**Background**

A coastal survey company builds its own field equipment. It needs a tethered seafloor crawler on swinging flipper tracks, with surround-view cameras and rangefinders. Its pilots lose their bearings when they drive by one forward camera. All-round viewing will be developed on land first, and the vehicle will dive without those sensors.

**Goals**

- Cruise at 0.4 m/s and climb a 30 degree slope on sand, silt and gravel.
- Raise the body 130 mm above its normal stance.
- Turn each flipper without end stops, a quarter turn within 1 s, with 42 N m for short pushes.
- Rest on the seabed with 150 to 200 N in sea water.
- See all round on land with four cameras and four rangefinders. This sensor unit must come off whole and still wired.
- Let the electronics come out with the sensor unit in place.

**Constraints**

- Two vehicles a year.
- Sea water to 10 m, without the sensor unit.
- At most 60 kg complete. It travels in a crate 800 mm long, 850 mm wide and 850 mm high inside, without its tether.
- Supply from the boat: 48 V DC, 30 A. Rated power: 1,260 W.
- The tether is 16 mm thick and may haul the vehicle backward with 300 N.
- The drives must lose power if the supply or data link fails, or if the surface stop button is pressed.
- The body height must be adjustable by at least 25 mm for trials.
- Four thrusters may follow. Each needs two M4 threads 70 mm apart and a connector.
- Cameras: 29 mm square, 34 mm long, C mount, two M3 threads in one side. Rangefinders: 62 mm square, 87 mm high, four M3 threads on a 40 mm square.

**Design reasoning**

**What lifting and climbing ask**

I size the drives at the 60 kg limit. With all four flippers level, the front pair pointing forward and the rear pair back, each tip lifts a quarter of the weight: 60 × 9.81 / 4 × 0.15 m = 22 N m. On a 30 degree slope each track pulls 60 × 9.81 × 0.5 / 4 = 74 N, which is 4.2 N m at the wheel. For the structure I let the whole machine, planned at 50.3 kg or 493 N, land on one corner.

**Four flippers and no fixed tracks**

The flippers do all the driving. Fixed tracks beside them would carry the body when the flippers are raised, but each adds a slice of about 55 mm, with its own wheels, seals and belt. The machine is already 756 mm wide over its front hub caps, so they would leave little or nothing of the crate's 850 mm.

The wheel centres of a flipper are 150 mm apart, so standing on its tips raises the body 150 mm. The tip reaches 223 mm from the swing axis. Front and rear axes are 466 mm apart, so two facing flippers pass with 20 mm to spare, or 4 mm with both idlers at the outer end of their travel.

**Two drives on one endless axis**

A motor inside each flipper would need sealed slip rings, because the flipper never stops turning. I keep all motors and cables on the body. At each corner the lower motor drives a track shaft by toothed belt. The upper one drives a hollow swing shaft that rides on the track shaft.

All eight motors are 48 V, 150 W units with planetary gearheads:

- **Swing:** 156:1 and pulleys 22:44 give 312:1. At 7,000 rpm that is 135 degrees a second. At 3.3 A and 60 mN m/A, with an assumed efficiency of 68%, it gives 42 N m; the rating is 28 N m. The belt then pulls 42 / 0.056 = 750 N, against 900 N allowed.
- **Track:** 36:1 and pulleys 22:38 give 62.2:1. At 4,500 rpm the track runs at 0.43 m/s. It is rated at 7.5 N m.

The track shaft is stainless 316, with hard-chromed seal lands. Its weakest section is the pulley keyseat. The corner load gives 493 N × 73 mm = 36 N m there and the swing belt about 22 N m more, together about 110 MPa. That is about half the yield of 316, but the shaft turns under load, so fatigue at the keyseat's notch must still be worked out. Two 6005 bearings carry the shaft. The flipper's angle reaches a dry potentiometer by a 4 mm rod through the shaft's bore.

**A belt that sand cannot lift off**

Drive teeth on the belt would pack with silt and ride up. Ribbed rubber tyres drive it by friction instead, and sand leaves through their grooves. A jack screw tensions each run to 250 N. At a friction of 0.3 over half a turn, the tyre passes 220 N × 0.057 m = 12.5 N m, three times what the slope needs. Teeth on the belt's edges guide it, and acetal rollers back its straight runs.

**Chassis and body height**

The body is a welded frame of 20 × 20 × 2 mm tube in 6063-T6. Its hangers bolt to two 5 mm cross beams at one of three heights, over 31 mm. Milled 12 mm plates carry the corner drives.

Two 4 mm dowels, 35 mm apart, hold each corner against camber: 493 N × 0.111 m = 55 N m, or 1,570 N and 125 MPa a pin before screw friction helps. Soft 316 yields in shear at about 118 MPa, so the pins must be cold-drawn, which the parts list doesn't say yet. Two 5 mm dowels, 42 mm apart, tie each plate to a side bar. If they took the whole 42 N m of a flipper's push, they would see 51 MPa. Each of these dowel holes is reamed through both pieces together, so the mates are tagged and not interchangeable.

**Weight on the seabed**

Four floats stand on the frame. Filling them with foam would add about 160 N of lift and leave almost nothing on the tracks. So 21 mm slabs line the walls and the middle floods. The net lift is about 85 N, which leaves an estimated 175 N on the seabed.

**Keeping 10 m of water out**

Ten metres is 1 bar; the shaft seals are rated for 3. Each motor sits in its own tube with O-rings, so a leak costs one motor. The electronics housing is milled from one block, without a seam. It hangs on four M5 screws from below and comes down between the motor tubes with the sensor head left on. Zinc anodes protect the aluminium.

**The sensor head**

Making every sensor watertight would delay the land trials, so the head is an open canopy of clear acrylic on a polycarbonate floor. Fisheye cameras sit on the four corner facets and look 53 degrees down. The rangefinders stand on the four slopes. Four M5 screws, reached between the floats, release the head still wired. Its connector then takes a blank plug.

**Making two a year**

Nearly everything is sawn, laser-cut, turned or milled, with no tooling. Most flat pieces stay flat; only the float walls, the yokes and the tether saddle are bent. Turned pieces carry their seals and bearings on one axis. Only the natural-rubber tyres and track belts need moulds, because their ribs and lugs are part of the drive. Motors, gearheads, toothed belts, bearings, seals, drivers, connectors and sensors are bought.

**Cables and stopping**

The tether ends in a potted termination on a steel saddle. Its 300 N pull acts 37 mm above the deck and puts about 600 N on each of two M5 bolts. Motor cables lie in coils fore and aft of the housing, and none enters a flipper. The drivers run only while a watchdog on the main board receives pulses, which stop when the link does. The surface button cuts the supply.

**Assembly and service**

1. Weld the frame; square the chassis on it, ream the dowel holes, then anodise.
2. Fit floats, housing, hangers and cross beams.
3. Build and leak-test the motor modules, then fit the corners and side bars.
4. Fit belt stages, flippers and tracks, and the potentiometers last.
5. Wire the head aside and screw it on.

A track is changed by taking off the outer plate. The hub seat stays on, so the shaft's bore stays shut and the angle's zero is kept.

**Check against the brief**

- **0.4 m/s:** met, 0.43 m/s at 4,500 rpm.
- **30 degree slope:** torque not fully shown. The climb alone takes 4.2 of 7.5 N m; the drag of tracks and soft ground is still to be measured. Grip on each ground is to be tested.
- **130 mm lift:** met, 150 mm, with 22 of 28 N m.
- **Flipper turn:** met. There are no stops, and a quarter turn takes 0.67 s at full speed. Starting and stopping add about 0.1 s, as the 110 g rotor acts like 1.3 kg m² at the flipper.
- **42 N m push:** not shown, as the sum has no margin and assumes 68%. Gear efficiency is to be tested, and the gearhead ordered for 21 N m; if the push falls short, the 3.3 A limit must rise.
- **150 to 200 N in water:** to be tested; estimate 175 N. Each kilogram of extra mass may add up to 10 N. At 55 kg that could make 222 N, a miss, and the foam must then be thicker than 21 mm.
- **All-round view:** to be tested on land. The mounts match the given threads: two M3 for each camera, four on a 40 mm square for each rangefinder.
- **Sensor unit off whole, electronics out below it:** met, four screws each.
- **Two a year:** met by the choice of processes; not costed.
- **10 m depth:** to be leak-tested.
- **60 kg:** met by estimate. The plan is 50.3 kg, but the sum of the pieces may reach 55 kg, so it must be weighed; that would raise the corner loads and their stresses by a tenth.
- **Crate:** met, about 700 × 756 × 766 mm with flippers upright.
- **Supply and power:** at rated load, 8 × 150 + 60 = 1,260 W, or 26 A. Motor losses of about 17 W each bring it to 29 A, and driver losses are still to be added, so 30 A isn't proved. With every drive at full speed and at its current limit, 4 × 6 + 4 × 3.3 = 37 A, the supply would not do, so the controller must hold the eight drivers together to 28 A, a limit still to be programmed. With 60 W, or 1.3 A, for the electronics that makes 29.3 A.
- **300 N tether pull:** the saddle's bolts carry it, at 600 N each against about 3,000 N for M5 in the softest stainless grade; its 3 mm base is to be pull-tested.
- **Loss of power on a fault:** provided for; to be tested.
- **25 mm height adjustment:** met, 31 mm.
- **Thrusters:** met, with four mounts and four spare connectors. Their drivers and inner wiring are not included.

Some weak spots stay open, and the third, the open belts, must be made safe before release. There are no brakes: with the drivers off, shorted motors let a raised body sink at an estimated 3.5 degrees a second, and the machine creeps on a slope. For work on land it therefore comes with two timber blocks, 480 × 120 mm and 180 mm high. On its tips the machine has its corner plates 188 mm above the ground, so a block goes across under each pair with 8 mm to spare, and carries the body before anyone reaches under it. Chocks could slide on a 30 degree slope: about half the weight, 255 N, would press on them while the whole 294 N pushes. So a line from the uphill end rail to a fixed point holds the machine before anyone goes below it. Blocks and line stay at the trial ground and don't travel in the crate. They aren't in the model yet, and the buyer has still to say whether they may stand in for brakes. In air, a motor's 17 W at about 4.5 K/W means a 77 K rise, so long land runs need watching and a time limit, which must be set before release. The motor tubes can then burn a hand, so a hot-surface sign sits on each of the four sides where one can reach in, and the tubes get time to cool first; their temperatures and cooling time in air are still to be measured. The corner plates clear the ground by only 38 mm and the open swing pulleys beside them by about 14 mm, so gravel can reach the toothed belts. So can fingers, and this need is missed: each corner needs a guard over both belt stages, open below so that sand can leave, and the model doesn't have it. Between the swing belt and the flipper's passing screw heads it has just under 5 mm, and between the swing pinion's screw and the flipper's side plate only 1.8 mm, too little for a sheet. Still to be worked out are an opening round the pinion, a way to bring the guard in behind the flipper, and access to the swing motor's screws, which are tightened once the flipper is on. The idler seats have 0.1 mm of room between the side plates, while the bent yoke beside them may scatter by 0.4 mm, so they need fitting by hand. The track mould's shut-off is still to be proved.

design.py (build123d, millimetres) builds the pieces and their assembly, and ends with product, the parts list, where each made piece names the folder of its shop programs. Its other words: bodies: what moves as one, the first standing still; joins: how the copies of a body hold; joints: a tree, each at 0 in the pose drawn; couples: gears, screws, belts and cables; cables: drawn only; order: each copy with the way it comes from, and how far; show: about six seconds of the product at work; yearly: how many are made in a year; spec: the ratings, loads, sizes and flows of such a product; drives: what moves each axis; tolerances: datums, sizes and fits that matter, by piece. Part 1 of 4:

FILE: design.py
"""Tethered seafloor crawler with four flipper tracks and a surround-view head.

The base is tight to 10 m of water. The head is a rig for trials on land: for a dive it comes off whole on four screws, and its connector takes a blank plug.
"""

from collections import defaultdict
from math import acos, atan2, cos, degrees, hypot, pi, radians, sin, sqrt, tan

from build123d import *


# ---------------------------------------------------------------- sizes

# Body and frame. X runs across, Y along (the tether leaves at -Y), Z up.
WIDTH, LENGTH, BODY_H = 400, 600, 410
FRAME_Z, FRAME_H = 140, 225
DECK_Z, TOP_Z = FRAME_Z + FRAME_H, FRAME_Z + BODY_H
TUBE, TUBE_WALL, TUBE_R = 20, 2, 1
FLOAT_W, FLOAT_L, SKIN = 162, 260, 1
FLOAT_X, FLOAT_Y = (WIDTH - FLOAT_W) / 2, (LENGTH - FLOAT_L) / 2
POST_X = (WIDTH - TUBE) / 2
POST_Y = LENGTH / 2 - SKIN - TUBE / 2
MID_POST_Y = LENGTH / 2 - FLOAT_L + SKIN + TUBE / 2
CROSS_RAIL_L, LONG_RAIL_L = WIDTH - 2 * TUBE, 2 * POST_Y - TUBE
TOP_RAIL_Z = DECK_Z - TUBE / 2
LINK_Z, LINK_L, LINK_H, LINK_T = 315, 124, 23, 3
POST_HOLE_PITCH, RAIL_HOLE_PITCH = 18, 30
BEARER_X, BEARER_Z, BEARER_L = 108, TOP_RAIL_Z - TUBE, 400
BEARER_Y = (BEARER_L - TUBE) / 2 - POST_Y
BOSS_D = 10  # welded through the bearers and tapped for the housing's screws
MOUNT_X, MOUNT_BOLTS, MOUNT_TAPS = 155, 30, 70
MOUNT_W, MOUNT_H, MOUNT_T, MOUNT_RIB_W, MOUNT_RIB_T = 48, 80, 5, 20, 13
SKIRT_SCREWS = 2 * (MOUNT_X - FLOAT_X) + MOUNT_BOLTS  # a long key reaches them straight through the end rail's holes
SPARE_HOLE_X = FLOAT_X - SKIRT_SCREWS / 2
SLEEVE_D, SLEEVE_PLAY = {4: 6, 5: 8}, 0.1  # a sleeve passes the near wall wherever a screw clamps through a tube

# Floats
FLOAT_R, FLOAT_RETURN, FLOAT_SEAM = 4, 16, 0.2
LID_H, LID_BAND, LID_ROUND, LID_RIM, LID_SKIN = 26, 8, 6, 10, 7  # rim and skin
LID_SCREW_DOWN, LID_END_SCREWS, LID_SIDE_SCREWS = 20, (-60, 0, 60), (-100, 0, 100)
FLOAT_WALL_H, LID_Z = TOP_Z - DECK_Z - LID_BAND, TOP_Z - DECK_Z - LID_H
FOAM_T, FOAM_PLAY = 21, 0.05  # foam lines the skin and the middle floods: 85 N of lift in all leaves 175 N on the tracks
VENT_D, VENT_CHANNEL = 10, (16, 4)  # the air leaves through the lid, and under the canopy floor to the gap between the floats
SIDE_HOLES, SIDE_HOLE_Z = (-116, -89), 80
SKIRT_W = FLOAT_W - 2 * FLOAT_R - 2
BRACKET_L, BRACKET_LEG, BRACKET_T, BRACKET_HOLE, BRACKET_SCREWS = 50, 25, 3, 16, 36  # angles in the gaps between the floats carry the head's screws
LID_NOTCH = (9, 14.5)  # clears a bracket's clinch nut

# Chassis. The frame hangs on it at one of three heights.
HEIGHT_STEPS = (0, 18, 31)
HANGER_X, HANGER_W, HANGER_T, HANGER_H, HANGER_SCREWS, HANGER_BOLT_Z = 158, 40, 23, 38, 24, 118
BEAM_Y, BEAM_T, BEAM_Z0, BEAM_Z1 = 274, 5, 72, 149
BEAM_HOLE_D, BEAM_HOLE_PITCH, BEAM_HOLE_Z = 22, 37, 127
BEAM_SLOT, BEAM_SLOT_X, BEAM_SLOT_Z = (26, 12), 122, 122
BEAM_SPARE_SCREWS = [(-108, 110), (-90, 110)]
ANODE, ANODE_X, ANODE_Z, ANODE_SCREWS = (85, 20, 8), 67.5, 91, 65  # zinc bars inside the cross beams
DISC_ANODE = (20, 9)  # two on each flipper, on each corner plate and on the housing, screwed into bare threads
HEAT_SIGN, HEAT_SIGN_Z, LINK_SIGN_Y = (50, 18, 0.5), 95, -3.5  # warns of hot motor tubes, on both cross beams and both link plates
BLOCK_W, BLOCK_T, BLOCK_H, BLOCK_Z = 22, 16, 44, 127
BLOCK_FACE_SCREWS, BLOCK_SIDE_SCREWS = (11, 30), 12
DOWEL_D, DOWEL_L, DOWELS = 4, 12, 35  # two take a corner's camber moment: 55 N m is 125 MPa of shear
BAR_L, BAR_H, BAR_T, BAR_Z, BAR_SCREW_Y, BAR_SCREWS = 300, 40, 8, 125, 98, 24
BAR_DOWEL, BAR_DOWEL_Y = (5, 20), (BAR_SCREW_Y, 140)  # two take a corner's pitch moment: 33 N m is 40 MPa of shear

# Corner drive: places as (y, z) on the corner plate, stations as distances from the middle plane
PIVOT_Y, PIVOT_Z = 233, 73
PIVOT = (PIVOT_Y, PIVOT_Z)
SWING_MOTOR, MOTOR_GAP, MOTOR_SLANT = (122, 247), 59.5, 30
TAKE_UP = 3  # each motor slides so far in slots to tension its toothed belt
TRACK_MOTOR = (SWING_MOTOR[0] + MOTOR_GAP * sin(radians(MOTOR_SLANT)), SWING_MOTOR[1] - MOTOR_GAP * cos(radians(MOTOR_SLANT)))
PLATE_X, PLATE_T = 225, 12
PLATE_OUT = PLATE_X + PLATE_T
PLATE_CORNERS = [(108, 38), (BEAM_Y, 38), (BEAM_Y, BEAM_Z1 + 4), (166, 284), (86, 284), (86, 90)]
PLATE_R = 8
COVER, COVER_D, COVER_T, COVER_SCREW_R, COVER_BORE = (152, 70), 60, 3, 25, 40  # the bore under the cover
B6005, B6903, B6001, B6901 = (25, 47, 12), (17, 30, 7), (12, 28, 8), (12, 24, 6)  # ball bearings: bore, outside, width
SEAL_W, LAND_UNDER = 5, 0.2  # each seal stands on a shoulder; a land is so much thinner than the seat behind it
CHROME = 0.05  # of hard chrome on every land, which brings it to the seal's h11
LEAD_IN_D, LEAD_IN_L = {12: 10, 20: 17.9, 25: 22.5, 28: 25.3}, 2.5  # the cones that lead the lips onto their lands
PLATE_SEAL, ROOT_SEAL, HUB_SEAL, WHEEL_SEAL, MOTOR_SEAL = (25, 37), (20, 32), (17, 32), (28, 38), (12, 22)  # pressure seals: shaft, bore
PLATE_SEAT_DEPTH, PLATE_WEB_D = 5, 34
CUP_D, CUP_L, CUP_FLANGE, CUP_FLANGE_D, CUP_FLANGE_T, CUP_SCREWS = 55, 81, 62, 80, 8, 48
INNER_BEARING_X, PLATE_BEARING_X, END_FLOAT = 173, PLATE_X + PLATE_SEAT_DEPTH - B6005[2], 0.3
POT_X, POT_D, POT_L, POT_ROTOR, POT_SCREWS, POT_EAR = 163, 24, 12, (12, 10), 30, (8, 2.5)  # the potentiometer sits dry in the cup
ROD_D, ROD_L, ROD_GRIP, ROD_FLAT = 4, 200, 5.5, (3.5, 12)  # brings the flipper's angle in through the hollow track shaft
SHAFT_BORES, SHAFT_BORE_L = (10, 6), 112
TRACK_PULLEY_X, SWING_SHAFT_X, SWING_PULLEY_X = 250, 269, 273
ROOT_BEARING_X, HUB_BEARING_X, WHEEL_HUB_X, WHEEL_HUB_L = 275, 300, 320, 16
SPACER_D, SHIM_T, BORE_CLIP = 21, 1, (31.4, 1.2, 25.5)  # between and behind the 6903 inner rings; DIN 472 for 30: groove, thickness, inside
END_BEARING_X, END_BEARING_FLOAT, END_SHOULDER_D = 344, 0.4, 15
PULLEY_KEY, WHEEL_KEY, MOTOR_KEY = (6, 14, 3.5), (5, 14, 3), (4, 18, 2.5)  # DIN 6885: width, length, depth in the shaft
CLIPS = {20: (19, 1.2, 25), 17: (16.2, 1, 21), 15: (14.3, 1, 19.5), 12: (11.5, 1, 15.7)}  # DIN 471: groove, thickness, outside
SLIP, KEY_GRIP = 0.03, 0.02  # play of a slip fit; a keyseat is P9
# The track shaft and the idler's axle turn under loads that stand still: their journals are k5, and the outer rings slide in H7.
MAIN_SEAT_D, SWING_SEAT_D, END_SEAT_D = (sizes[1] + 0.01 for sizes in (B6005, B6903, B6901))
NOSE_SEAT_D = B6001[1] - 0.01  # K7

# Toothed belt stages, HTD 8M
BELT_PITCH, BELT_W, BELT_BACK, BELT_PITCH_LINE = 8, 15, 2.2, 0.69
GROOVE_R, GROOVE_DEPTH, GROOVE_FLANK, GROOVE_TIP_R = 2.65, 3.6, 7, 1  # the H8M groove of ISO 13050
PINION_TEETH, SWING_TEETH, TRACK_TEETH, PULLEY_W = 22, 44, 38, 17
PINION_D, PINION_W, PINION_FLANGE = 62, 21, 1.5
PINION_WASHER = (4.3, 20, 1.5)
PULLEY_FLANGE_T, PULLEY_FLANGE_H, PULLEY_SCREW_IN = 1, 4, 7.3  # how far the flanges stand over the teeth, and their screws under them
SWING_GEARHEAD, TRACK_GEARHEAD = 156, 36
SWING_SHAFT_D, SWING_SHAFT_L, SWING_FLANGE_D, SWING_FLANGE_T, SWING_BOLT_R = 38, 46, 64, 5, 26
PULLEY_WEB, PULLEY_RIM, PULLEY_TAP_L = 4, 11, 6

# Motor module, measured from the inner face of its flange
CAN_D, CAN_BORE, CAN_THREAD, CAN_LAND, CAN_GROOVE, SPIGOT_L = 52, 46, 47, 48, 45.6, 15  # thread M47 x 1
NOSE_D, NOSE_L, NOSE_BACK, NOSE_FLANGE_D, NOSE_FLANGE_T = 53, 32, 16, 95, 10
NOSE_FLANGE, NOSE_HEEL, NOSE_EAR = (57, 86), 30, 1  # along and across the belt; the width of its far edge, and where its ears begin
NOSE_SCREWS_X, NOSE_SCREWS_Y, NOSE_SLOT_W = (-4, -17), 75, 6.4  # a straight driver of 8 mm passes pinion and belt
POST_OFF, POST_HEAD, POST_PIN, NOSE_JACK_TAP = 36.5, (12, 8), (6, 11), 10.5  # a screw through a post draws each swing motor along its slot
GEARHEAD_U, GEARHEAD_D, GEARHEAD_PILOT, GEARHEAD_BOLT_R = 0, 42, 28, 17.5  # 42 mm gearhead face
GEARHEAD_L = {"Swing": 70, "Track": 55}  # three stages and two
MOTOR_D, MOTOR_L, ENCODER_D, ENCODER_L = 40, 71, 34, 12
SOCKET, PLUG, PLUG_NOSE, PLUG_ROOM = (16, 10, 8), (14, 9, 9), (13, 7, 6), 30  # from the encoder's back to the end of the tube
NOSE_BEARING_U, GEARHEAD_SCREW_U, PINION_U, SHAFT_END_U = 17.5, 27, 33.5, 54  # of 500 N of belt pull, 340 N reach the gearhead
TUBES = {"Swing": "Motor tube", "Track": "Short motor tube"}
TUBE_L = {kind: length + MOTOR_L + ENCODER_L + PLUG_ROOM - NOSE_BACK - GEARHEAD_U for kind, length in GEARHEAD_L.items()}
END_CAP_T, END_CAP_PINS, END_CAP_FLOOR = 7, 36, 6.5  # the gland ends flush with the floor
GLAND_WASHER, GLAND_L = (12.7, 18, 1.5), 22

# Flipper
LEAN = {1: 13, -1: 16}  # outward of upright, front and rear
CENTRES, BELT_R, BAND_T, LUG_H, TRACK_W = 150, 57, 2, 13.5, 48
LINER_T, LINER_W = 0.5, 40.5  # woven band that takes the pull, with grit on its inside
GUIDES, GUIDE_L, GUIDE_H = 12, 24, 3.5  # teeth on each edge reach down beside the tyres and rollers, which guide the belt wherever the idler stands
INNER_PLATE_X, SIDE_T, SIDE_GAP, SIDE_R = 297, 3, 49, 60
TRACK_X = INNER_PLATE_X + SIDE_T + SIDE_GAP / 2
OUTER_PLATE_X = INNER_PLATE_X + SIDE_T + SIDE_GAP
LUG_SETS, LUG_START, BAR_LUG_GAP, BAR_LUG = 3, 26, 41, (19, 9)
FIN_PITCH, FIN_GROUP_PITCH, FIN_LUG, FIN_VEE, FIN_VEE_W = 10.5, 35, (8.5, 4), 4, 24
WHEEL_D, WHEEL_W, WHEEL_RIM, WHEEL_WEB, WHEEL_BORE, WHEEL_BOSS_D = 98, 40, 2.5, 4, 15, 28
TYRE_T, TYRE_RIBS, TYRE_RIB = 2, 24, (8, 5)
CONNECTOR_SCREWS = (60, 100)
CONNECTOR_FLANGE, CONNECTOR_WEB, CONNECTOR_GAP, HORN_W, HORN_T, HORN_TOP = (33, 41), (64, 76), 4, 14, 4, 52
ROLLER_D, ROLLER_L, ROLLER_AXLE_D = 2 * BELT_R - CONNECTOR_SCREWS[1], LINER_W, 6  # rollers back the belt's straight runs
YOKE_T, YOKE_W, YOKE_BACK, YOKE_TIP, JACK_L = 3, 40, 62, 16, 25
TENSION_TRAVEL, WINDOW, WINDOW_X = (-2, 8), (22, 50), 86  # a spanner reaches the jack screw through the inner plate's window
WINDOW_COVER, WINDOW_SCREWS = (30, 70, 2), 60  # keeps gravel out
SERRATED_WASHER = (4.3, 8, 0.5)
DRAIN_R, DRAIN_W, DRAIN_SPAN, DRAINS = 51.5, 3, 36, (105, 155, 205, 255)  # sand leaves behind the swing pulley, by slots narrower than the gaps round the tyres
FLIPPER_ANODES = [(CENTRES + sum(TENSION_TRAVEL) / 2, y) for y in (-32, 32)]  # inside the idler's dish
SEAT_D, SEAT_MOUTH, SEAT_BOSS, SEAT_THREAD_L, IDLER_HUB_L, IDLER_HUB_BORE = 32, (44, 7.5), (22, 12), 6.2, 6, 29
SEAT_L = SIDE_GAP / 2 - YOKE_T - IDLER_HUB_L / 2 - 0.5
HUB_SEAT_X, HUB_FLANGE_D, HUB_SCREW_R, HUB_DOWEL, HUB_DOWEL_OUT = 338, 54, 22, (3, 12), 2.5  # the dowel keeps the potentiometer's zero
HUB_CAP_D, HUB_CAP_L, HUB_CAP_END, HUB_CAP_GRIP = 54, {"Hub cap": 26, "Rear hub cap": 11}, 5, 8
HUB_CAP_SEAM, HUB_CAP_SEAM_D = (22, 23), 53

# Electronics housing
BOX_L, BOX_W, BOX_H, BOX_WALL, BOX_FLOOR, BOX_R = 290, 150, 74, 6, 9, 17  # walls and floor
BOX_RIM, BOX_FLANGE_T, BOX_LID_T, PAD_T = 15, 10, 8, 3
BOX_TOP = BEARER_Z - TUBE / 2 - PAD_T - BOX_LID_T
BOX_Z = BOX_TOP - BOX_H
BOX_BOLT_X, BOX_BOLT_Y = BOX_L / 2 + 9, BOX_W / 2 + 9
LID_SCREWS = [(x, s * BOX_BOLT_Y) for x in (-54, 0, 54) for s in (-1, 1)] + [(s * BOX_BOLT_X, y) for y in (-56, 0, 56) for s in (-1, 1)]
BEARER_BOLTS = [(s * BEARER_X, t * BOX_BOLT_Y) for s in (-1, 1) for t in (-1, 1)]
BOX_ANODES = [(s * BOX_BOLT_X, s * 28) for s in (-1, 1)]  # on bare spots of the lid; their screws go on into the housing
CORD_D, CORD_GROOVE_W, CORD_GROOVE_H = 2.5, 3.4, 2
PORT_Z, PORT_X = 293, {"track": 11, "swing": 33, "pot": 55, "thruster": 77}  # the leads clear the motor tubes at all three heights
TETHER_PORT_X, HEAD_PORT_X = -19, 19  # in the lid
SUPPLY_PLUG_Y, HEAD_PLUG_Y = -18, 20  # on the main board
PORT_THREAD, TETHER_THREAD = (12, 1), (20, 1.5)  # the connectors' threads, each one diameter long
PORT_WALL, LID_BOSS_D, LID_BOSS_H = PORT_THREAD[0], 34, TETHER_THREAD[0] - BOX_LID_T
TRAY_T, DRIVER, DRIVER_Y, DRIVER_X, DRIVER_EAR = 4, (56, 40, 18), 42, {"track": 30, "swing": 90}, 2.5
DRIVER_SCREWS = [(-24, -16), (24, -16)]
TRAY_TOP = BOX_Z + BOX_FLOOR + TRAY_T
BOARD_L, BOARD_W, BOARD_T, BOARD_R, PILLAR_H = 262, 80, 1.6, 4, 18
PILLARS = [(s * 125, t * 34) for s in (-1, 1) for t in (-1, 1)] + [(-45, 0), (45, 0)]
OUTLET_X, OUTLET_Y = (-96, -36, 36, 96), 33
GYRO_X, GYRO_SCREWS, PROBE_X = 95, 38, -95
SADDLE_T, SADDLE_W, SADDLE_L, SADDLE_H, SADDLE_BOLTS = 3, 58, 70, 58, 28
TERMINATION_D, TERMINATION_L, TERMINATION_Y, TERMINATION_H, TERMINATION_SCREWS = 58, 80, -268, 37, (10, 28)

# Head
PANE_T, SKIRT_H, SLOPE_RISE, CORNER_CUT = 3, 99, 72, 64
CANOPY_Z = TOP_Z + PANE_T
RIB_X, RIB_Y, RIB_W = 80, 60, 28
CLEAT_L, CLEAT_W, CLEAT_H, CLEAT_SCREWS = 60, 16, 12, 40
CLEAT_X, CLEAT_Y = (size / 2 - PANE_T - CLEAT_W / 2 for size in (WIDTH, LENGTH))
HEAD_SCREWS = LENGTH - 2 * (FLOAT_L + BRACKET_HOLE)
NUT_PLATE, NUT_PLATE_SCREWS = (16, 64, 5), 12  # on the floor, over each pair of brackets
SCANNER_W, SCANNER_UP, SCANNER_SCREWS, SCANNER_PLATE_T, SCANNER_LEADS = 62, 49, 40, 2, (39, 20)
CAMERA_W, CAMERA_L, CAMERA_UP, CAMERA_OFF, CAMERA_TILT, CAMERA_SCREWS = 29, 34, 54, 27, 8, (8, 26)
WEDGE_W, WEDGE_TAIL, WEDGE_GRIP, WEDGE_COUNTERBORE = 28, (84, 8), 4, 6.5
WEDGE_BOLT_UP, WEDGE_BOLTS, WEDGE_TAP_L = (28, 78), 18, 6
CAMERA_LEAD_HOLE = (100, 200)
SCANNER_GROMMET, CAMERA_GROMMET, FEED_GROMMET = (7, 11), (12, 16), (24, 30)  # grommets: bore, hole in the pane
HEAD_UNITS = {"Network switch": ((-10, -222), (126, 80, 35)), "Sensor converter": ((118, -205), (56, 76, 30)), "Camera hub": ((110, 185), (70, 130, 20))}
UNIT_EAR, UNIT_EAR_T, INSERT_D = 10, 2.5, 3.5

# Metric screws: pitch, clearance hole
PITCH = {3: 0.5, 4: 0.7, 5: 0.8, 6: 1}
CLEAR = {2.5: 2.9, 3: 3.4, 4: 4.5, 5: 5.5, 6: 6.6}

UP = (Align.CENTER, Align.CENTER, Align.MIN)
DOWN = (Align.CENTER, Align.CENTER, Align.MAX)
BOTH = (1, -1)
CORNERS = [(1, 1), (1, -1), (-1, -1), (-1, 1)]


# ---------------------------------------------------------------- sketches and features

def pair(span):
    return (-span / 2, span / 2)


def square(span_x, span_y=None):
    return [(x, y) for x in pair(span_x) for y in pair(span_y or span_x)]


def polar(radius, angle):
    return (radius * cos(radians(angle)), radius * sin(radians(angle)))


def ring_of(radius, count, start=0):
    return [polar(radius, start + 360 * k / count) for k in range(count)]


def profile(*corners):
    """The half section of a turned piece as (radius, z), from corners (diameter, z) or (diameter, z, chamfer)."""
    points = [Vector(c[0] / 2, c[1]) for c in corners]
    out = []
    for k, (corner, p) in enumerate(zip(corners, points)):
        near = (points[k - 1], points[(k + 1) % len(points)])
        out += [p + (q - p).normalized() * corner[2] for q in near] if len(corner) > 2 else [p]
    return [(p.X, p.Y) for p in out]


def outline(points, plane=Plane.XY):
    with BuildSketch(plane) as sketch:
        with BuildLine():
            Polyline(*points, close=True)
        make_face()
    return sketch.sketch


def half(section):
    return outline(section, Plane.XZ)


def strip(points, thickness, radius, plane=Plane.XY):
    """The edge of a bent sheet whose middle line runs through the points."""
    with BuildSketch(plane) as sketch:
        with BuildLine():
            FilletPolyline(*points, radius=radius + thickness / 2)
        trace(line_width=thickness)
    return sketch.sketch


def drill(places, diameter, depth, plane=Plane.XY):
    """Holes that go down from the plane."""
    with Locations(plane), Locations(*places):
        Cylinder(diameter / 2, depth, align=DOWN, mode=Mode.SUBTRACT)


def tap(places, size, depth, plane=Plane.XY):
    """Blind tapped holes: the thread, and the core hole two pitches deeper."""
    drill(places, size, depth, plane)
    drill(places, size - PITCH[size], depth + 2 * PITCH[size], plane)


def level(z):
    return Plane.XY.offset(z)


def underside(z=0):
    """Looks down; x is kept and y turned round."""
    return Plane((0, 0, z), x_dir=(1, 0, 0), z_dir=(0, 0, -1))


def keyseat(key, shaft_d, z):
    width, length, depth = key
    with BuildSketch(Plane((shaft_d / 2 - depth, 0, z), x_dir=(0, 0, 1), z_dir=(1, 0, 0))) as sketch:
        SlotOverall(length, width - KEY_GRIP)
    extrude(sketch.sketch, depth, mode=Mode.SUBTRACT)


def keyway_top(key, shaft_d):
    return shaft_d / 2 + key[0] - key[2] + 0.3


def keyway(key, shaft_d, z0, z1):
    with Locations((0, 0, z0)):
        Box(keyway_top(key, shaft_d), key[0], z1 - z0, align=(Align.MIN, Align.CENTER, Align.MIN), mode=Mode.SUBTRACT)


def recess(outer_d, inner_d, plane, depth):
    with BuildSketch(plane) as sketch:
        Circle(outer_d / 2)
        Circle(inner_d / 2, mode=Mode.SUBTRACT)
    extrude(sketch.sketch, -depth, mode=Mode.SUBTRACT)


def pulley_d(teeth):
    return round(teeth * BELT_PITCH / pi - 2 * BELT_PITCH_LINE, 1)


def groove_side(teeth, off=0):
    """Half a groove along x, or a line so far inside it: its floor, both ends of its flank, and the end of its tip radius."""
    outside = pulley_d(teeth) / 2
    centre, normal = Vector(outside - GROOVE_DEPTH + GROOVE_R, 0), Vector(*polar(1, 90 + GROOVE_FLANK))
    foot, flank = centre + normal * (GROOVE_R + GROOVE_TIP_R), Vector(*polar(1, GROOVE_FLANK))
    run = sqrt(foot.dot(flank) ** 2 - foot.length**2 + (outside - GROOVE_TIP_R) ** 2) - foot.dot(flank)
    tip, start = foot + flank * run, centre + normal * (GROOVE_R - off)
    return [(p.X, p.Y) for p in (centre - Vector(GROOVE_R - off, 0), start, start + flank * run, tip + tip.normalized() * (GROOVE_TIP_R + off))]


def pulley_outline(teeth):
    floor, *side = groove_side(teeth)
    other, land_end = [(x, -y) for x, y in side], Vector(side[2][0], -side[2][1]).rotate(Axis.Z, 360 / teeth)
    with BuildLine(mode=Mode.PRIVATE) as tooth:
        ThreePointArc(other[0], floor, side[0])
        for points, way in ((side, 1), (other, -1)):
            Line(*points[:2])
            RadiusArc(*points[1:], -way * GROOVE_TIP_R)
        RadiusArc(side[2], land_end, -pulley_d(teeth) / 2)
    with BuildSketch() as sketch:
        make_face([edge.rotate(Axis.Z, 360 * k / teeth) for k in range(teeth) for edge in tooth.edges()])
    return sketch.sketch


def lead_in(seal, d, z):
    """The outer end of a seal's land."""
    return [(d, z - LEAD_IN_L), (LEAD_IN_D[seal[0]], z)]


# ---------------------------------------------------------------- frame

def mirrored(values):
    return [s * v for v in values for s in BOTH]


def post_holes(foot_z):
    middle = (foot_z + DECK_Z) / 2
    return [(LINK_Z - k * POST_HOLE_PITCH - middle, CLEAR[4]) for k in range(8)]


# Square tubes along x: length, holes across (x, diameter), holes upright (x, diameter)
RAILS = {
    "Corner post": (FRAME_H, post_holes(FRAME_Z), []),
    "Middle post": (FRAME_H - TUBE, post_holes(FRAME_Z + TUBE), []),
    "Bottom end rail": (CROSS_RAIL_L, [], [(x, CLEAR[5]) for x in mirrored(HANGER_X + d for d in pair(HANGER_SCREWS))]),
    "Bottom side rail": (LONG_RAIL_L, [(y, 4) for y in pair(LONG_RAIL_L - 16)], [(y, 4) for y in pair(2 * MID_POST_Y)]),  # vents and drains
    "Top end rail": (CROSS_RAIL_L, [(x, CLEAR[4]) for x in mirrored(MOUNT_X + d for d in pair(MOUNT_BOLTS))] + [(x, CLEAR[6]) for x in (-SPARE_HOLE_X, 0, SPARE_HOLE_X)],
                     [(x, CLEAR[5]) for x in pair(SADDLE_BOLTS)]),
    "Top side rail": (POST_Y - MID_POST_Y - TUBE, [(k * RAIL_HOLE_PITCH, 3) for k in range(-3, 4)], []),
    "Top inner rail": (CROSS_RAIL_L, [(x, CLEAR[4]) for x in mirrored(FLOAT_X + d for d in pair(SKIRT_SCREWS))], []),
    "Bearer": (BEARER_L, [], [(y - BEARER_Y, BOSS_D + SLEEVE_PLAY) for y in pair(2 * BOX_BOLT_Y)]),
}


# The holes that take sleeves: across, upright
SLEEVED = {"Middle post": (RAILS["Middle post"][1][:1], []), "Bottom end rail": RAILS["Bottom end rail"][1:],
           "Top end rail": (RAILS["Top end rail"][1][:4], RAILS["Top end rail"][2]), "Top inner rail": RAILS["Top inner rail"][1:]}


def sleeve_holes(name):
    return [[(x, SLEEVE_D[int(d)] + SLEEVE_PLAY) for x, d in holes] for holes in SLEEVED.get(name, ([], []))]


def make_rail(name):
    length, *through = RAILS[name]
    with BuildPart() as part:
        with BuildSketch(Plane.YZ):
            RectangleRounded(TUBE, TUBE, TUBE_R)
            Rectangle(TUBE - 2 * TUBE_WALL, TUBE - 2 * TUBE_WALL, mode=Mode.SUBTRACT)
        extrude(amount=length / 2, both=True)
        for sides, depth in ((through, TUBE), (sleeve_holes(name), TUBE_WALL)):
            for holes, plane in zip(sides, (Plane.XZ, Plane.XY)):
                for x, d in holes:
                    drill([(x, 0)], d, depth, plane.offset(TUBE / 2))
    return part.part


BOSS_SECTION = profile((5, 0), (BOSS_D, 0, 0.5), (BOSS_D, TUBE, 0.5), (5, TUBE))


def make_bearer_boss():
    with BuildPart() as part:
        revolve(half(BOSS_SECTION), Axis.Z)
    return part.part


def make_link_plate():
    top = 8
    with BuildPart() as part:
        with BuildSketch() as sketch:
            with Locations((0, top - LINK_H / 2)):
                Rectangle(LINK_L, LINK_H)
            chamfer(sketch.vertices().group_by(Axis.Y)[0], 7)
            fillet(sketch.vertices().group_by(Axis.Y)[-1], 2)
        extrude(amount=LINK_T)
        drill([(x, 0) for x in pair(2 * MID_POST_Y)], CLEAR[4], LINK_T, level(LINK_T))
    return part.part


def make_thruster_mount():
    waist = 6
    side = [(MOUNT_RIB_W / 2 + 2, -MOUNT_H / 2), (MOUNT_W / 2, -waist), (MOUNT_W / 2, waist), (MOUNT_RIB_W / 2 + 2, MOUNT_H / 2)]
    with BuildPart() as part:
        extrude(outline(side + [(-x, -y) for x, y in side]), MOUNT_T)
        Box(MOUNT_RIB_W, MOUNT_H, MOUNT_RIB_T, align=UP)
        drill([(x, 0) for x in pair(MOUNT_BOLTS)], CLEAR[4], MOUNT_T, level(MOUNT_T))
        drill([(0, y) for y in pair(MOUNT_TAPS)], 4, MOUNT_RIB_T, level(MOUNT_RIB_T))
    return part.part


# ---------------------------------------------------------------- chassis

def make_hanger():
    """Hangs from y = 0, its back at z = 0."""
    with BuildPart() as part:
        with BuildSketch() as sketch:
            Rectangle(HANGER_W, HANGER_H, align=(Align.CENTER, Align.MAX))
            fillet(sketch.vertices().group_by(Axis.Y)[0], 10)
        extrude(amount=HANGER_T)
        drill([(0, HANGER_BOLT_Z - FRAME_Z)], CLEAR[6], HANGER_T, level(HANGER_T))
        tap([(x, 0) for x in pair(HANGER_SCREWS)], 5, 12, Plane((0, 0, POST_Y - BEAM_Y), x_dir=(1, 0, 0), z_dir=(0, 1, 0)))
    return part.part


BLOCK_X, BLOCK_DOWELS = PLATE_X - BLOCK_W / 2, [(0, z) for z in pair(DOWELS)]
BEAM_DOWELS = [(s * BLOCK_X, BLOCK_Z + z) for s in BOTH for _, z in BLOCK_DOWELS]


def make_cross_beam():
    """Notched so that the frame's side rails can come down to the lowest height."""
    notch_z = FRAME_Z - max(HEIGHT_STEPS) - 2
    rail_in, rail_out = WIDTH / 2 - TUBE - 2, WIDTH / 2 + 2
    side = [(PLATE_X, BEAM_Z0), (PLATE_X, BEAM_Z1), (rail_out, BEAM_Z1), (rail_out, notch_z), (rail_in, notch_z), (rail_in, BEAM_Z1)]
    with BuildPart() as part:
        with BuildSketch() as sketch:
            add(outline(side + [(-x, z) for x, z in reversed(side)]))
            fillet([v for v in sketch.vertices() if abs(v.X) < PLATE_X - 1], 3)
            with Locations((0, BEAM_HOLE_Z)), GridLocations(BEAM_HOLE_PITCH, 0, 6, 1):
                Circle(BEAM_HOLE_D / 2, mode=Mode.SUBTRACT)
            with Locations(*[(s * BEAM_SLOT_X, BEAM_SLOT_Z) for s in BOTH]):
                SlotOverall(*BEAM_SLOT, mode=Mode.SUBTRACT)
        extrude(amount=BEAM_T)
        drill([(s * HANGER_X, HANGER_BOLT_Z - step) for s in BOTH for step in HEIGHT_STEPS], CLEAR[6], BEAM_T, level(BEAM_T))
        drill([(s * (BLOCK_X + x), BLOCK_Z + z) for s in BOTH for x, z in square(*BLOCK_FACE_SCREWS)], CLEAR[4], BEAM_T, level(BEAM_T))
        drill(BEAM_SPARE_SCREWS, CLEAR[4], BEAM_T, level(BEAM_T))
        drill(BEAM_DOWELS, DOWEL_D, BEAM_T, level(BEAM_T))
        drill([(x, ANODE_Z) for x in mirrored(ANODE_X + d for d in pair(ANODE_SCREWS))], CLEAR[5], BEAM_T, level(BEAM_T))
    return part.part


def make_corner_block():
    with BuildPart() as part:
        Box(BLOCK_W, BLOCK_H, BLOCK_T, align=UP)
        drill(square(*BLOCK_FACE_SCREWS), 4, BLOCK_T, level(BLOCK_T))
        drill(BLOCK_DOWELS, DOWEL_D, BLOCK_T, level(BLOCK_T))
        tap([(y, BLOCK_T / 2) for y in pair(BLOCK_SIDE_SCREWS)], 5, 14.5, Plane.YZ.offset(BLOCK_W / 2))
    return part.part


BAR_TAPS, BAR_DOWELS = square(2 * BAR_SCREW_Y, BAR_SCREWS), [(y, 0) for y in mirrored(BAR_DOWEL_Y)]


def make_side_bar():
    with BuildPart() as part:
        with BuildSketch():
            RectangleRounded(BAR_L, BAR_H, 4)
            with GridLocations(BEAM_HOLE_PITCH, 0, 4, 1):
                Circle(BEAM_HOLE_D / 2, mode=Mode.SUBTRACT)
        extrude(amount=BAR_T)
        drill(BAR_TAPS, 5, BAR_T, level(BAR_T))
        drill(BAR_DOWELS, BAR_DOWEL[0], BAR_T, level(BAR_T))
    return part.part


def on_plate(place, hand=1):
    """A place (y, z) as seen on a corner plate, whose origin is the flipper's axis."""
    return (hand * (place[0] - PIVOT_Y), place[1] - PIVOT_Z)


def round_about(centre, radius, count, heading):
    """Places (y, z) on a circle; the heading is measured from upright toward the nearer end."""
    return [(centre[0] + y, centre[1] + z) for z, y in ring_of(radius, count, heading)]


def beside(centre, points, heading):
    """Places (y, z) of points (along the heading, across it)."""
    return [(centre[0] + p.Y, centre[1] + p.X) for p in (Vector(point).rotate(Axis.Z, heading) for point in points)]


NOSE_SCREWS = [(x, y) for x in NOSE_SCREWS_X for y in pair(NOSE_SCREWS_Y)]
SWING_HEADING, TRACK_HEADING = -MOTOR_SLANT, 180 - MOTOR_SLANT
SWING_MOTOR_SCREWS, TRACK_MOTOR_SCREWS = beside(SWING_MOTOR, NOSE_SCREWS, SWING_HEADING), beside(TRACK_MOTOR, NOSE_SCREWS, TRACK_HEADING)
POST_PLACE, = beside(SWING_MOTOR, [(POST_OFF, 0)], SWING_HEADING)
CUP_SCREW_PLACES = round_about(PIVOT, CUP_SCREWS / sqrt(2), 4, 45)
COVER_SCREWS = ring_of(COVER_SCREW_R, 8)
COVER_SCREW_PLACES = [(COVER[0] + y, COVER[1] + z) for y, z in COVER_SCREWS]
BLOCK_SCREW_PLACES = [(BEAM_Y - BEAM_T - BLOCK_T / 2, BLOCK_Z + z) for z in pair(BLOCK_SIDE_SCREWS)]
BAR_SCREW_PLACES = [(BAR_SCREW_Y, BAR_Z + z) for z in pair(BAR_SCREWS)]
BAR_DOWEL_PLACES = [(y, BAR_Z) for y in BAR_DOWEL_Y]
PLATE_POCKET = [(154, 110), (190, 110), (204, 120), (238, 120), (238, 174), (200, 196), (196, 172), (166, 148), (154, 148)]
PLATE_ANODES = [(180, 132), (218, 150)]  # in the pocket
PLATE_POCKET_DEPTH = 8


def make_corner_plate(hand=1):
    """The inboard face lies at z = 0."""
    def at(places):
        return [on_plate(p) for p in places]

    top = level(PLATE_T)
    with BuildPart() as part:
        with BuildSketch() as sketch:
            add(outline(at(PLATE_CORNERS)))
            fillet(sketch.vertices(), PLATE_R)
        extrude(amount=PLATE_T)
        with BuildSketch() as pocket:
            add(outline(at(PLATE_POCKET)))
            fillet(pocket.vertices(), 7)
        extrude(amount=PLATE_POCKET_DEPTH, mode=Mode.SUBTRACT)
        drill([(0, 0)], PLATE_WEB_D, PLATE_T, top)
        drill([(0, 0)], PLATE_SEAL[1], SEAL_W, top)
        drill([(0, 0)], MAIN_SEAT_D, PLATE_SEAT_DEPTH, underside())
        with BuildSketch(), Locations(*at([SWING_MOTOR, TRACK_MOTOR])):
            SlotCenterToCenter(TAKE_UP, NOSE_D, rotation=90 + MOTOR_SLANT)
        extrude(amount=PLATE_T, mode=Mode.SUBTRACT)
        drill(at([COVER]), COVER_BORE, PLATE_T, top)
        drill(at(SWING_MOTOR_SCREWS + TRACK_MOTOR_SCREWS + CUP_SCREW_PLACES), 5, PLATE_T, top)
        drill(at(PLATE_ANODES), 4, PLATE_T, top)
        drill(at(BAR_DOWEL_PLACES), BAR_DOWEL[0], PLATE_T, top)
        drill(at([POST_PLACE]), POST_PIN[0], PLATE_T, top)
        tap(at(COVER_SCREW_PLACES), 3, 7, top)
        drill(at(BLOCK_SCREW_PLACES + BAR_SCREW_PLACES), CLEAR[5], PLATE_T, top)
        if hand < 0:
            mirror(about=Plane.YZ, mode=Mode.REPLACE)
    return part.part


POST_SECTION = profile((0, -POST_PIN[1]), (POST_PIN[0] - SLIP, -POST_PIN[1], 0.5), (POST_PIN[0] - SLIP, 0), (POST_HEAD[0], 0), (POST_HEAD[0], NOSE_FLANGE_T, 0.5), (0, NOSE_FLANGE_T))


def make_jack_post():
    """Its pin turns in the corner plate until the screw lines it up."""
    with BuildPart() as part:
        revolve(half(POST_SECTION), Axis.Z)
        Box(POST_HEAD[1], 2 * POST_HEAD[0], 2 * POST_PIN[1], mode=Mode.INTERSECT)
        drill([(0, NOSE_FLANGE_T / 2)], CLEAR[4], POST_HEAD[1], Plane.YZ.offset(POST_HEAD[1] / 2))
    return part.part


def make_plate_cover():
    with BuildPart() as part:
        Cylinder(COVER_D / 2, COVER_T, align=UP)
        drill(COVER_SCREWS, CLEAR[3], COVER_T, level(COVER_T))
    return part.part


# ---------------------------------------------------------------- corner drive

SPIGOT_GROOVE, SPIGOT_RELIEF, MOUTH_L, MOUTH_THREAD_L = (2, 4.4), (6.2, 8.2), 7, 16  # from the shoulder


def spigot(z, way):
    """From the shoulder at z to the tip: an O-ring groove between two lands, the thread's relief, the thread."""
    land = CAN_LAND - 0.1
    stations = [(land, 0), (land, SPIGOT_GROOVE[0]), *((CAN_GROOVE, u) for u in SPIGOT_GROOVE), (land, SPIGOT_GROOVE[1]), (land, SPIGOT_RELIEF[0]),
                *((CAN_GROOVE, u) for u in SPIGOT_RELIEF), (CAN_THREAD, SPIGOT_RELIEF[1]), (CAN_THREAD, SPIGOT_L, 0.7)]
    return [(d, z + way * u, *rest) for d, u, *rest in stations]


def mouth(z, way):
    """From the end at z inward: seal bore, thread, plain bore."""
    stations = [(CAN_LAND, 0, 0.5), (CAN_LAND, MOUTH_L), (CAN_THREAD, MOUTH_L), (CAN_THREAD, MOUTH_THREAD_L), (CAN_BORE, MOUTH_THREAD_L)]
    return [(d, z + way * u, *rest) for d, u, *rest in stations]


# The cup's face lies at z = 0; an O-ring sits in its mouth, round the bearing. Behind a wall, whose cone guides the angle rod, is the potentiometer's room.
CUP_RING_D, CUP_RING_DEPTH, CUP_RELIEF_D, CUP_GUIDE_D, CUP_CONE_D = 51, 1.2, 40, 5, 10
CUP_SEAT_Z, CUP_POT_Z = INNER_BEARING_X - END_FLOAT - PLATE_X, POT_X - PLATE_X
CUP_WALL_Z = CUP_SEAT_Z - 2
CUP_SECTION = profile((CUP_D, -CUP_L, 1), (CUP_D, -CUP_FLANGE_T), (CUP_FLANGE_D, -CUP_FLANGE_T, 0.5), (CUP_FLANGE_D, 0, 0.5),
                      (CUP_RING_D, 0), (CUP_RING_D, -CUP_RING_DEPTH), (MAIN_SEAT_D, -CUP_RING_DEPTH, 0.3), (MAIN_SEAT_D, CUP_SEAT_Z),
                      (CUP_RELIEF_D, CUP_SEAT_Z), (CUP_RELIEF_D, CUP_WALL_Z), (CUP_CONE_D, CUP_WALL_Z), (CUP_GUIDE_D, CUP_WALL_Z - 1.5),
                      (CUP_GUIDE_D, CUP_POT_Z), (CAN_BORE, CUP_POT_Z), *mouth(-CUP_L, 1)[::-1])
POT_FIXINGS = [(x, 0) for x in pair(POT_SCREWS)]


def make_bearing_cup():
    with BuildPart() as part:
        revolve(half(CUP_SECTION), Axis.Z)
        Box(CUP_FLANGE, CUP_FLANGE, CUP_L, align=DOWN, mode=Mode.INTERSECT)
        drill(square(CUP_SCREWS), CLEAR[5], CUP_FLANGE_T)
        drill(POT_FIXINGS, 3, CUP_WALL_Z - CUP_POT_Z, level(CUP_WALL_Z))
    return part.part


def clip_groove(size, shaft_d, z, next_d=None):
    groove, thickness, _ = CLIPS[size]
    return [(shaft_d, z), (groove, z), (groove, z + thickness + 0.1), (next_d or shaft_d, z + thickness + 0.1)]


# The track shaft steps down outward: 6005 seats, pulley, 6903 seats, wheel, seat of the wear sleeve and the 6901. Its lands are hard chromed.
PULLEY_CLIP_X, HUB_CLIP_X, WHEEL_CLIP_X = TRACK_PULLEY_X + PULLEY_W, HUB_BEARING_X + B6903[2], WHEEL_HUB_X - CLIPS[15][1]
WHEEL_GROOVE_X = WHEEL_CLIP_X - 0.1
PULLEY_BORE, SHAFT_COLLAR_D = ROOT_SEAL[0], 29
PLATE_LAND_D, ROOT_LAND_D, HUB_LAND_D = (seal[0] - LAND_UNDER for seal in (PLATE_SEAL, ROOT_SEAL, HUB_SEAL))
PULLEY_KEY_X, WHEEL_KEY_X = TRACK_PULLEY_X + PULLEY_W / 2, WHEEL_HUB_X + WHEEL_HUB_L / 2
SHAFT_END_X, WEAR_SLEEVE_X, BORE_STEP_X = END_BEARING_X + B6901[2], WHEEL_HUB_X + WHEEL_HUB_L + 0.1, INNER_BEARING_X + SHAFT_BORE_L
SHIM_X, SPACER_X, PLATE_LAND_X = ROOT_BEARING_X - SHIM_T, ROOT_BEARING_X + B6903[2], PLATE_BEARING_X + B6005[2]
SHAFT_SECTION = [(r, x - INNER_BEARING_X) for r, x in profile(
    (SHAFT_BORES[0], INNER_BEARING_X), (B6005[0], INNER_BEARING_X, 0.5), (B6005[0], INNER_BEARING_X + B6005[2]), (SHAFT_COLLAR_D, INNER_BEARING_X + B6005[2], 0.3),
    (SHAFT_COLLAR_D, PLATE_BEARING_X, 0.3), (B6005[0], PLATE_BEARING_X), (B6005[0], PLATE_LAND_X), (PLATE_LAND_D, PLATE_LAND_X + 0.5),
    *lead_in(PLATE_SEAL, PLATE_LAND_D, TRACK_PULLEY_X), (PULLEY_BORE - SLIP, TRACK_PULLEY_X),
    *clip_groove(20, PULLEY_BORE - SLIP, PULLEY_CLIP_X, ROOT_LAND_D), *lead_in(ROOT_SEAL, ROOT_LAND_D, SHIM_X), (B6903[0], SHIM_X),
    (B6903[0], SPACER_X), (HUB_LAND_D, SPACER_X + 0.5), (HUB_LAND_D, HUB_BEARING_X - 0.5), (B6903[0], HUB_BEARING_X),
    *clip_groove(17, B6903[0], HUB_CLIP_X, HUB_LAND_D), (HUB_LAND_D, WHEEL_CLIP_X - 1 - LEAD_IN_L), (WHEEL_BORE - SLIP, WHEEL_CLIP_X - 1),
    *clip_groove(15, WHEEL_BORE - SLIP, WHEEL_GROOVE_X), (WHEEL_BORE - SLIP, WEAR_SLEEVE_X, 0.3), (B6901[0], WEAR_SLEEVE_X),
    (B6901[0], SHAFT_END_X, 0.5), (SHAFT_BORES[1] + 1.2, SHAFT_END_X), (SHAFT_BORES[1], SHAFT_END_X - 1),
    (SHAFT_BORES[1], BORE_STEP_X + 0.7), (SHAFT_BORES[0], BORE_STEP_X))]
ROD_SECTION = profile((0, 0), (ROD_D, 0, 0.8), (ROD_D, ROD_L, 0.4), (0, ROD_L))


def make_angle_rod():
    """Its flat turns the potentiometer; its other end is knurled."""
    with BuildPart() as part:
        revolve(half(ROD_SECTION), Axis.Z)
        with Locations((ROD_FLAT[0] - ROD_D / 2, 0)):
            Box(ROD_D, ROD_D, ROD_FLAT[1], align=(Align.MIN, Align.CENTER, Align.MIN), mode=Mode.SUBTRACT)
    return part.part


def make_track_shaft():
    with BuildPart() as part:
        revolve(half(SHAFT_SECTION), Axis.Z)
        keyseat(PULLEY_KEY, PULLEY_BORE, PULLEY_KEY_X - INNER_BEARING_X)
        keyseat(WHEEL_KEY, WHEEL_BORE, WHEEL_KEY_X - INNER_BEARING_X)
    return part.part


def pulley_screws(teeth):
    return ring_of(pulley_d(teeth) / 2 - PULLEY_SCREW_IN, 3)


def pulley(teeth, section, hub_d):
    """A toothed rim on a web; its flanges' screws go in from both sides."""
    revolve(half(section), Axis.Z)
    extrude(pulley_outline(teeth), 2 * PULLEY_W, mode=Mode.INTERSECT)
    recess(pulley_d(teeth) - 2 * PULLEY_RIM, hub_d, level(PULLEY_W), PULLEY_W - PULLEY_WEB)
    for face in (level(PULLEY_W), underside()):
        tap(pulley_screws(teeth), 3, PULLEY_TAP_L, face)


def make_pulley_flange(teeth):
    with BuildPart() as part:
        Cylinder(pulley_d(teeth) / 2 + PULLEY_FLANGE_H, PULLEY_FLANGE_T, align=UP)
        Hole(pulley_d(teeth) / 2 - PULLEY_RIM - 1)
        drill(pulley_screws(teeth), CLEAR[3], PULLEY_FLANGE_T, level(PULLEY_FLANGE_T))
    return part.part

TRACK_PULLEY_SECTION = profile((PULLEY_BORE, 0, 0.3), (pulley_d(TRACK_TEETH), 0), (pulley_d(TRACK_TEETH), PULLEY_W), (PULLEY_BORE, PULLEY_W, 0.3))
TRACK_PULLEY_HUB_D = 36


def make_track_pulley():
    with BuildPart() as part:
        pulley(TRACK_TEETH, TRACK_PULLEY_SECTION, TRACK_PULLEY_HUB_D)
        keyway(PULLEY_KEY, PULLEY_BORE, 0, PULLEY_W)
    return part.part


SWING_PULLEY_L = INNER_PLATE_X - SWING_PULLEY_X
SWING_PULLEY_SECTION = profile((SWING_SHAFT_D, 0, 0.3), (pulley_d(SWING_TEETH), 0), (pulley_d(SWING_TEETH), PULLEY_W), (SWING_FLANGE_D, PULLEY_W),
                               (SWING_FLANGE_D, SWING_PULLEY_L, 0.5), (SWING_SHAFT_D, SWING_PULLEY_L, 0.5))
SWING_BOLTS = ring_of(SWING_BOLT_R, 6, 30)


def make_swing_pulley():
    with BuildPart() as part:
        pulley(SWING_TEETH, SWING_PULLEY_SECTION, SWING_FLANGE_D + 1)
        tap(SWING_BOLTS, 5, 14, level(SWING_PULLEY_L))
    return part.part


# Both bearings go into the swing shaft from outboard, between a shoulder and a circlip.
SWING_SHOULDER_Z, BORE_CLIP_Z = ROOT_BEARING_X - SWING_SHAFT_X, HUB_CLIP_X + 0.1 - SWING_SHAFT_X
BORE_GROOVE = (BORE_CLIP_Z, BORE_CLIP_Z + BORE_CLIP[1] + 0.1)
SWING_FLANGE_Z = INNER_PLATE_X + SIDE_T - SWING_SHAFT_X
SWING_SHAFT_SECTION = profile(
    (ROOT_SEAL[1], 0, 0.5), (SWING_SHAFT_D - SLIP, 0, 0.5), (SWING_SHAFT_D - SLIP, SWING_FLANGE_Z), (SWING_FLANGE_D, SWING_FLANGE_Z, 0.3),
    (SWING_FLANGE_D, SWING_FLANGE_Z + SWING_FLANGE_T, 0.3), (SWING_SHAFT_D - 2, SWING_FLANGE_Z + SWING_FLANGE_T), (SWING_SHAFT_D - 2, SWING_SHAFT_L, 0.5),
    (HUB_SEAL[1], SWING_SHAFT_L, 0.5), (HUB_SEAL[1], SWING_SHAFT_L - SEAL_W), (SWING_SEAT_D, SWING_SHAFT_L - SEAL_W, 0.3),
    (SWING_SEAT_D, BORE_GROOVE[1]), *((BORE_CLIP[0], z) for z in BORE_GROOVE[::-1]), (SWING_SEAT_D, BORE_GROOVE[0]),
    (SWING_SEAT_D, SWING_SHOULDER_Z), (27, SWING_SHOULDER_Z), (27, SEAL_W), (ROOT_SEAL[1], SEAL_W))


def make_swing_shaft():
    with BuildPart() as part:
        revolve(half(SWING_SHAFT_SECTION), Axis.Z)
        drill(SWING_BOLTS, CLEAR[5], SWING_FLANGE_T, level(SWING_FLANGE_Z + SWING_FLANGE_T))
    return part.part


SPACER_L, SPACER_BORE, SHIM_BORE = HUB_BEARING_X - SPACER_X, B6903[0] + 0.1, B6903[0] + 0.2
SPACER_SECTION = profile((SPACER_BORE, 0, 0.3), (SPACER_D, 0), (SPACER_D, SPACER_L), (SPACER_BORE, SPACER_L, 0.3))


def make_bearing_spacer():
    with BuildPart() as part:
        revolve(half(SPACER_SECTION), Axis.Z)
    return part.part


def make_bearing_shim():
    """Widens the shaft's shoulder, most of which is the seal's lead-in."""
    with BuildPart() as part:
        Cylinder(SPACER_D / 2, SHIM_T, align=UP)
        Hole(SHIM_BORE / 2)
    return part.part


# ---------------------------------------------------------------- motor module

NOSE_BORE = GEARHEAD_D + 0.4
NOSE_SECTION = profile(
    *spigot(-NOSE_BACK, -1)[::-1], (NOSE_D - 0.05, -NOSE_BACK, 0.5), (NOSE_D - 0.05, 0), (NOSE_FLANGE_D, 0, 0.5), (NOSE_FLANGE_D, NOSE_FLANGE_T, 0.5),
    (NOSE_D - 0.05, NOSE_FLANGE_T), (NOSE_D - 0.05, NOSE_L, 1), (MOTOR_SEAL[1], NOSE_L, 0.5), (MOTOR_SEAL[1], NOSE_L - SEAL_W), (19, NOSE_L - SEAL_W),
    (19, NOSE_BEARING_U + B6001[2]), (NOSE_SEAT_D, NOSE_BEARING_U + B6001[2]), (NOSE_SEAT_D, GEARHEAD_U, 0.3), (NOSE_BORE, GEARHEAD_U), (NOSE_BORE, -NOSE_BACK - SPIGOT_L, 0.3))
GEARHEAD_SCREWS = ring_of(GEARHEAD_BOLT_R, 4, 45)
NOSE_SIDE = [(NOSE_FLANGE[0] / 2, NOSE_HEEL / 2), (NOSE_EAR, NOSE_FLANGE[1] / 2), (-NOSE_FLANGE[0] / 2, NOSE_FLANGE[1] / 2)]
NOSE_OUTLINE = NOSE_SIDE + [(x, -y) for x, y in reversed(NOSE_SIDE)]


def make_motor_nose():
    """x runs along the belt."""
    with BuildPart() as part:
        revolve(half(NOSE_SECTION), Axis.Z)
        extrude(outline(NOSE_OUTLINE), 2 * NOSE_L, both=True, mode=Mode.INTERSECT)
        with BuildSketch(), Locations(*[(sum(NOSE_SCREWS_X) / 2, y) for y in pair(NOSE_SCREWS_Y)]):
            SlotCenterToCenter(NOSE_SCREWS_X[0] - NOSE_SCREWS_X[1] + TAKE_UP, NOSE_SLOT_W)
        extrude(amount=NOSE_FLANGE_T, mode=Mode.SUBTRACT)
        tap([(0, NOSE_FLANGE_T / 2)], 4, NOSE_JACK_TAP, Plane.YZ.offset(NOSE_FLANGE[0] / 2))
        drill(GEARHEAD_SCREWS, CLEAR[4], NOSE_L - GEARHEAD_U, level(NOSE_L))
        drill(GEARHEAD_SCREWS, 8, NOSE_L - GEARHEAD_SCREW_U, level(NOSE_L))
    return part.part


END_CAP_SECTION = profile((12, -END_CAP_T), (CAN_D, -END_CAP_T, 1), (CAN_D, 0, 0.3), *spigot(0, 1), (40, SPIGOT_L, 0.5), *((d, END_CAP_FLOOR - END_CAP_T) for d in (40, 12)))


def tube_section(kind):
    return profile((CAN_D, 0, 0.3), (CAN_D, TUBE_L[kind], 0.3), *mouth(TUBE_L[kind], -1), *mouth(0, 1)[::-1])


def make_motor_tube(kind):
    with BuildPart() as part:
        revolve(half(tube_section(kind)), Axis.Z)
    return part.part


def make_end_cap():
    with BuildPart() as part:
        revolve(half(END_CAP_SECTION), Axis.Z)
        with Locations(*[(x, 0, -END_CAP_T) for x in pair(END_CAP_PINS)]):
            Cylinder(2, 3, align=UP, mode=Mode.SUBTRACT)  # for a pin spanner
            with Locations((0, 0, 3)):
                Cone(2, 0, 1.2, align=UP, mode=Mode.SUBTRACT)
    return part.part


# ---------------------------------------------------------------- flipper: x from the pivot to the idler, z outward

SIDE_SCREWS = [(CENTRES / 2 + x, y) for x, y in square(*CONNECTOR_SCREWS)]
HUB_SCREWS, HUB_DOWEL_PLACE = ring_of(HUB_SCREW_R, 6), polar(HUB_SCREW_R, 30)
WINDOW_FIXINGS = [(WINDOW_X, y) for y in pair(WINDOW_SCREWS)]


def side_plate(pilot_d, bolts, size):
    with BuildSketch() as sketch:
        with Locations((CENTRES / 2, 0)):
            SlotCenterToCenter(CENTRES, 2 * SIDE_R)
        with Locations((CENTRES + sum(TENSION_TRAVEL) / 2, 0)):
            SlotCenterToCenter(TENSION_TRAVEL[1] - TENSION_TRAVEL[0], CLEAR[5], mode=Mode.SUBTRACT)
    extrude(sketch.sketch, SIDE_T)
    drill([(0, 0)], pilot_d, SIDE_T, level(SIDE_T))
    drill(bolts, CLEAR[size], SIDE_T, level(SIDE_T))
    drill(SIDE_SCREWS, CLEAR[4], SIDE_T, level(SIDE_T))


def make_inner_plate():
    """It is left bare under its anodes and under the swing shaft's flange."""
    drains = [Edge.make_circle(DRAIN_R, start_angle=a - DRAIN_SPAN / 2, end_angle=a + DRAIN_SPAN / 2) for a in DRAINS]
    with BuildPart() as part:
        side_plate(SWING_SHAFT_D + 0.2, SWING_BOLTS, 5)
        with BuildSketch():
            with Locations((WINDOW_X, 0)):
                RectangleRounded(*WINDOW, 5)
            for arc in drains:
                SlotArc(arc, DRAIN_W)
        extrude(amount=SIDE_T, mode=Mode.SUBTRACT)
        drill(WINDOW_FIXINGS, 3, SIDE_T, level(SIDE_T))
        drill(FLIPPER_ANODES, 4, SIDE_T, level(SIDE_T))
    return part.part


def make_outer_plate():
    with BuildPart() as part:
        side_plate(SEAT_D + 0.2, HUB_SCREWS, 3)
        drill([HUB_DOWEL_PLACE], HUB_DOWEL[0] + 0.2, SIDE_T, level(SIDE_T))
    return part.part


def make_window_cover():
    with BuildPart() as part:
        with BuildSketch():
            RectangleRounded(*WINDOW_COVER[:2], 6)
        extrude(amount=WINDOW_COVER[2])
        drill([(0, y) for y in pair(WINDOW_SCREWS)], CLEAR[3], WINDOW_COVER[2], level(WINDOW_COVER[2]))
    return part.part


HORN_BORE = ROLLER_AXLE_D + 0.1


def make_connector():
    """An I section between the side plates, 16 mm clear of the belt; its horns hold the rollers' axles, its web carries the jack screw."""
    inside, outside = CONNECTOR_FLANGE
    with BuildPart() as part:
        with BuildSketch() as sketch:
            with Locations((CENTRES / 2, 0)):
                Rectangle(CONNECTOR_SCREWS[0] + HORN_W, 2 * HORN_TOP)
                Rectangle(CENTRES, 2 * inside, mode=Mode.SUBTRACT)
            with Locations(*[(CENTRES / 2, s * HORN_TOP) for s in BOTH]):
                RectangleRounded(CONNECTOR_SCREWS[0] - HORN_W, 2 * (HORN_TOP - outside), 7, mode=Mode.SUBTRACT)
            with Locations((0, 0), (CENTRES, 0)):
                Circle(BELT_R + CONNECTOR_GAP, mode=Mode.SUBTRACT)
            with Locations((sum(CONNECTOR_WEB) / 2, 0)):
                Rectangle(CONNECTOR_WEB[1] - CONNECTOR_WEB[0], 2 * inside)
            fillet([v for v in sketch.vertices() if round(v.X) in CONNECTOR_WEB], 7)
        extrude(amount=SIDE_GAP / 2, both=True)
        drill(SIDE_SCREWS, HORN_BORE, SIDE_GAP, level(SIDE_GAP / 2))
        with Locations(*[(CENTRES / 2, s * HORN_TOP) for s in BOTH]):
            Box(CENTRES, 2 * (HORN_TOP - outside), SIDE_GAP - 2 * HORN_T, mode=Mode.SUBTRACT)
        drill([(0, 0)], 5, CONNECTOR_WEB[1] - CONNECTOR_WEB[0], Plane.YZ.offset(CONNECTOR_WEB[1]))
    return part.part


ROLLER_BORE, ROLLER_AXLE_TAP = ROLLER_AXLE_D + 0.2, 11
